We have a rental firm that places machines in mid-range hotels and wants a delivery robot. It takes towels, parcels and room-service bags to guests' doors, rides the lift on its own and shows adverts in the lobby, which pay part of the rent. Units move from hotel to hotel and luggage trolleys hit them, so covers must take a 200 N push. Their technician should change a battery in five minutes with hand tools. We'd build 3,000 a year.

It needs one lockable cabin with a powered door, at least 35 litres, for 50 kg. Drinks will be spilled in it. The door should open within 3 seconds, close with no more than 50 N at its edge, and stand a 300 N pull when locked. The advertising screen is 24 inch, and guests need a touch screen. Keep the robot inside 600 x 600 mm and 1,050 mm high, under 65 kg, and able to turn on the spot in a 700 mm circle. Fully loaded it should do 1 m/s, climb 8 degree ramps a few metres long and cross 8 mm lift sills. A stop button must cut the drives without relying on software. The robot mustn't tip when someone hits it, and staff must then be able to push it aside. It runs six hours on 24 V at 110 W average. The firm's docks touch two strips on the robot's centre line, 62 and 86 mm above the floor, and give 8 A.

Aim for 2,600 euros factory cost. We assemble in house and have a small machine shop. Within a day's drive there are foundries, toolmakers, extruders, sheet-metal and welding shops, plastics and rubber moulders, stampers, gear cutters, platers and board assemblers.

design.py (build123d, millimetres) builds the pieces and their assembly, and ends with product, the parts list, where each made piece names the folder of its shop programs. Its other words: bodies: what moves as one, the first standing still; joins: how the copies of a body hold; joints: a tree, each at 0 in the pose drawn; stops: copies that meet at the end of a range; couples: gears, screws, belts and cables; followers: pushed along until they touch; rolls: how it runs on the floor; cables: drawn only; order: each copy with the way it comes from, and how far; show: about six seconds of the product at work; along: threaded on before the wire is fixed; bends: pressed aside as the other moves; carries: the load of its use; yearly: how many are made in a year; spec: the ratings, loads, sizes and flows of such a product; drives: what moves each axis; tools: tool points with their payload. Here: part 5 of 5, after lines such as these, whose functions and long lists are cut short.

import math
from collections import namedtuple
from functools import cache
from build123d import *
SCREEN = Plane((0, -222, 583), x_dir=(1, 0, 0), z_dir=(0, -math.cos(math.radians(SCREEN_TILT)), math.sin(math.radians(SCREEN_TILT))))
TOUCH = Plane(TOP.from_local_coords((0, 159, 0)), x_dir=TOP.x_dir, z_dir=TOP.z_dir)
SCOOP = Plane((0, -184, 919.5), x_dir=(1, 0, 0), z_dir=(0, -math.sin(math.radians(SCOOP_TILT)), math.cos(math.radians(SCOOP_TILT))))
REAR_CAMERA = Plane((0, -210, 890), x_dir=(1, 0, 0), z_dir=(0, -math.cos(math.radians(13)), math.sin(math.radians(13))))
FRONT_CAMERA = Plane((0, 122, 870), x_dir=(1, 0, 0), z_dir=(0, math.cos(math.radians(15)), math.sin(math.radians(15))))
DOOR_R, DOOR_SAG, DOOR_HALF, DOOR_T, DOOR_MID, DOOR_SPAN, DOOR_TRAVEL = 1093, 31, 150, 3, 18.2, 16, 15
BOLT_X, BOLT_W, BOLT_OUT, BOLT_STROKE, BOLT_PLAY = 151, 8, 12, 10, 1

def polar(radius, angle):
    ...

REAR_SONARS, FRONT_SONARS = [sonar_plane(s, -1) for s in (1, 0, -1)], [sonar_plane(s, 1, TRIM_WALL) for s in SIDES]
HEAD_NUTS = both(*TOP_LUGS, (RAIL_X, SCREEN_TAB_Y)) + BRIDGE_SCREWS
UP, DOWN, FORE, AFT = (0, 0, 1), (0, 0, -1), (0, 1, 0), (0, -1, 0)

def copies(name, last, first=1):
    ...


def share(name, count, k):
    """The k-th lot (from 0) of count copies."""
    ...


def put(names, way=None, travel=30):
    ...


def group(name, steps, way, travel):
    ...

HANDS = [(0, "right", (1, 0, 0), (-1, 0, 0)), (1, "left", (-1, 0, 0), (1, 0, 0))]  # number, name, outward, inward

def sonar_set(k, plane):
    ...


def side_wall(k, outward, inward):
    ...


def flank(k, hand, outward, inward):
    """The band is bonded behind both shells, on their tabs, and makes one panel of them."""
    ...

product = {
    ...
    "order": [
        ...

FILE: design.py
        *group("door unit", [
            put("Shelf-1"), *[put(share("Shelf nut", 4, k), inward, 10) for k, _, _, inward in HANDS], put(copies("Liner nut", 4), DOWN, 10),
            *group("right wall", side_wall(0, *HANDS[0][2:]), HANDS[0][2], 40), put(copies("Shelf screw", 2), HANDS[0][2]),
            *group("door", [put("Door-1"), put("Door lip-1", (0, *polar(1, DOOR_MID + DOOR_SPAN / 2 + 90)), 15), *[step for k, hand, outward, inward in HANDS for step in (
                put(f"Sector-{k + 1}", outward),
                *[step for n in (2 * k + 1, 2 * k + 2) for step in group(f"roller {n}", [put(f"Roller pin-{n}"), put(f"Roller-{n}", inward, 20)], outward, 20)],
                put(share("Roller screw", 2, k), inward))], put("Door magnet-1", HANDS[1][2], 15)], HANDS[1][2], 360),
            *group("shaft", [put("Door shaft-1"), *[put(f"Pinion-{k + 1}", outward, 60) for k, _, outward, _ in HANDS]], HANDS[1][2], 380),
            *group("left wall", side_wall(1, *HANDS[1][2:]), HANDS[1][2], 40), put(copies("Shelf screw", 4, 3), HANDS[1][2]),
            put(["Door motor-1", "Door motor output-1"], HANDS[0][2]), put(copies("Motor screw", 4), HANDS[0][3], 15)], UP, 600),
        *[step for k, _, outward, _ in HANDS for step in (
            put(share("Wall screw", 6, k), outward), put(f"Side rail-{k + 1}", outward), put(share("Rail screw", 2, k) + share("Rail grommet", 3, k), outward, 60))],
        put("Cabin liner-1", AFT, 450), put(copies("Liner washer", 4), UP), put(copies("Liner screw", 4), UP), put(copies("Trunk clip", 2), AFT),
        {"group": "roof", "steps": [put("Cabin roof-1"), put(["Cabin lamp-1", "Cabin sensor-1"], DOWN)]}, {"put": ["@roof"], "path": [[0, 0, 5.5], [0, -400, 0]]},
        *group("head plate", [
            put("Head plate-1"), put(copies("Head nut", len(HEAD_NUTS)) + copies("Brow standoff", 2) + copies("Head standoff", 4), DOWN, 20), put("Head grommet-1", UP),
            *[step for k in range(2) for step in group(f"bridge {k + 1}", [
                put(f"Head bridge-{k + 1}"), put(share("Bridge nut", 2, 1 - k) + share("Touchscreen screw", 2, k), -TOUCH.z_dir, 10)], UP, 30)],
            put("Android unit-1", UP), put(copies("Android screw", 4) + copies("Bridge screw", 4), UP)], UP, 30),
        put(copies("Upright screw", 8, 5), UP),
        *group("surround", [put("Door surround-1"), put("Badge-1", FORE)], FORE, 200), put(copies("Surround screw", 4), UP),
        *[step for side in HANDS for step in group(side[1] + " flank", flank(*side), side[2], 250)], put(copies("Lug screw", 4), UP),
        *group("display", [
            put("Display panel-1"), put("Display bezel-1", SCREEN.z_dir), put("Display glass-1", SCREEN.z_dir),
            put(copies("Display rail", 2), -SCREEN.z_dir), put(copies("Panel screw", 6), -SCREEN.z_dir)], SCREEN.y_dir, 660),
        put(copies("Tab screw", 2), UP),
        *group("head", [
            put("Head cap-1"), put("Stop button-1", SCOOP.z_dir, 40), put("Button nut-3", -SCOOP.z_dir), put("Camera-1", -REAR_CAMERA.z_dir, 12), put("Camera-2", -FRONT_CAMERA.z_dir),
            put(["Microphone bar-1"] + copies("Antenna", 3), -TOUCH.z_dir), put("Touch gasket-1", TOUCH.z_dir)], UP, 120),
        put(copies("Cap screw", 4), TOUCH.z_dir),
        *group("touchscreen", [put("Touchscreen-1"), put(copies("Touchscreen spacer", 4), -TOUCH.z_dir), put("Touch glass-1", TOUCH.z_dir)], TOUCH.z_dir, 40),
        put(copies("Roof plug", 4), DOWN),  # with the door let down, once the touchscreen's captive screws are driven through their holes
        put("Display frame-1", AFT, 40), put("Battery-1", AFT, 380), put("Battery stop-1", AFT, 140), put(copies("Thumb screw", 2), UP, 15),
        *[step for k, hand, outward, inward in HANDS for step in group(hand + " wheel cover", [
            put(f"Wheel cover-{k + 1}"), put(f"Side disc-{k + 1}", outward), put(f"Disc light-{k + 1}", inward)], outward, 60)],
        put(copies("Wheel cover screw", 4), DOWN),
        *group("front skirt", [
            put("Front skirt-1"), put("Front ring-1", FORE, 280), *[put(f"{hand.capitalize()} front panel-1", FRONT_SONARS[k].z_dir, 120) for k, hand, _, _ in HANDS],
            *[step for k, plane in enumerate(FRONT_SONARS) for step in sonar_set(k, plane)],
            *[step for k in range(2) for step in group(f"contact {k + 1}", [put(f"Charge contact-{k + 1}"), put(share("Contact stud", 2, k), FORE, 15)], FORE, 30)],
            put(copies("Contact nut", 4), AFT), put(copies("Ring terminal", 2), AFT), put(copies("Contact nut", 6, 5), AFT)], FORE, 280),
        *group("rear skirt", [put("Rear skirt-1"), put("Rear ring-1", AFT, 280), *[step for k, plane in enumerate(REAR_SONARS, 2) for step in sonar_set(k, plane)]], AFT, 280),
        put(copies("Skirt screw", 4), DOWN, 12)],
    "show": [{"move": {"roll": 500}, "seconds": 1.5}, {"light": True, "move": {"latch": BOLT_STROKE}, "seconds": 0.2}, {"move": {"door": DOOR_TRAVEL}, "seconds": 2.3},
             {"move": {"door": 0}, "seconds": 2.3}, {"move": {"latch": 0}, "seconds": 0.2}, {"move": {"roll": 0}, "seconds": 1.5}],
    "spec": {"size": [510, 520, 930], "grams": 59000, "volts": 24, "watts": 110, "run_hours": 6}}
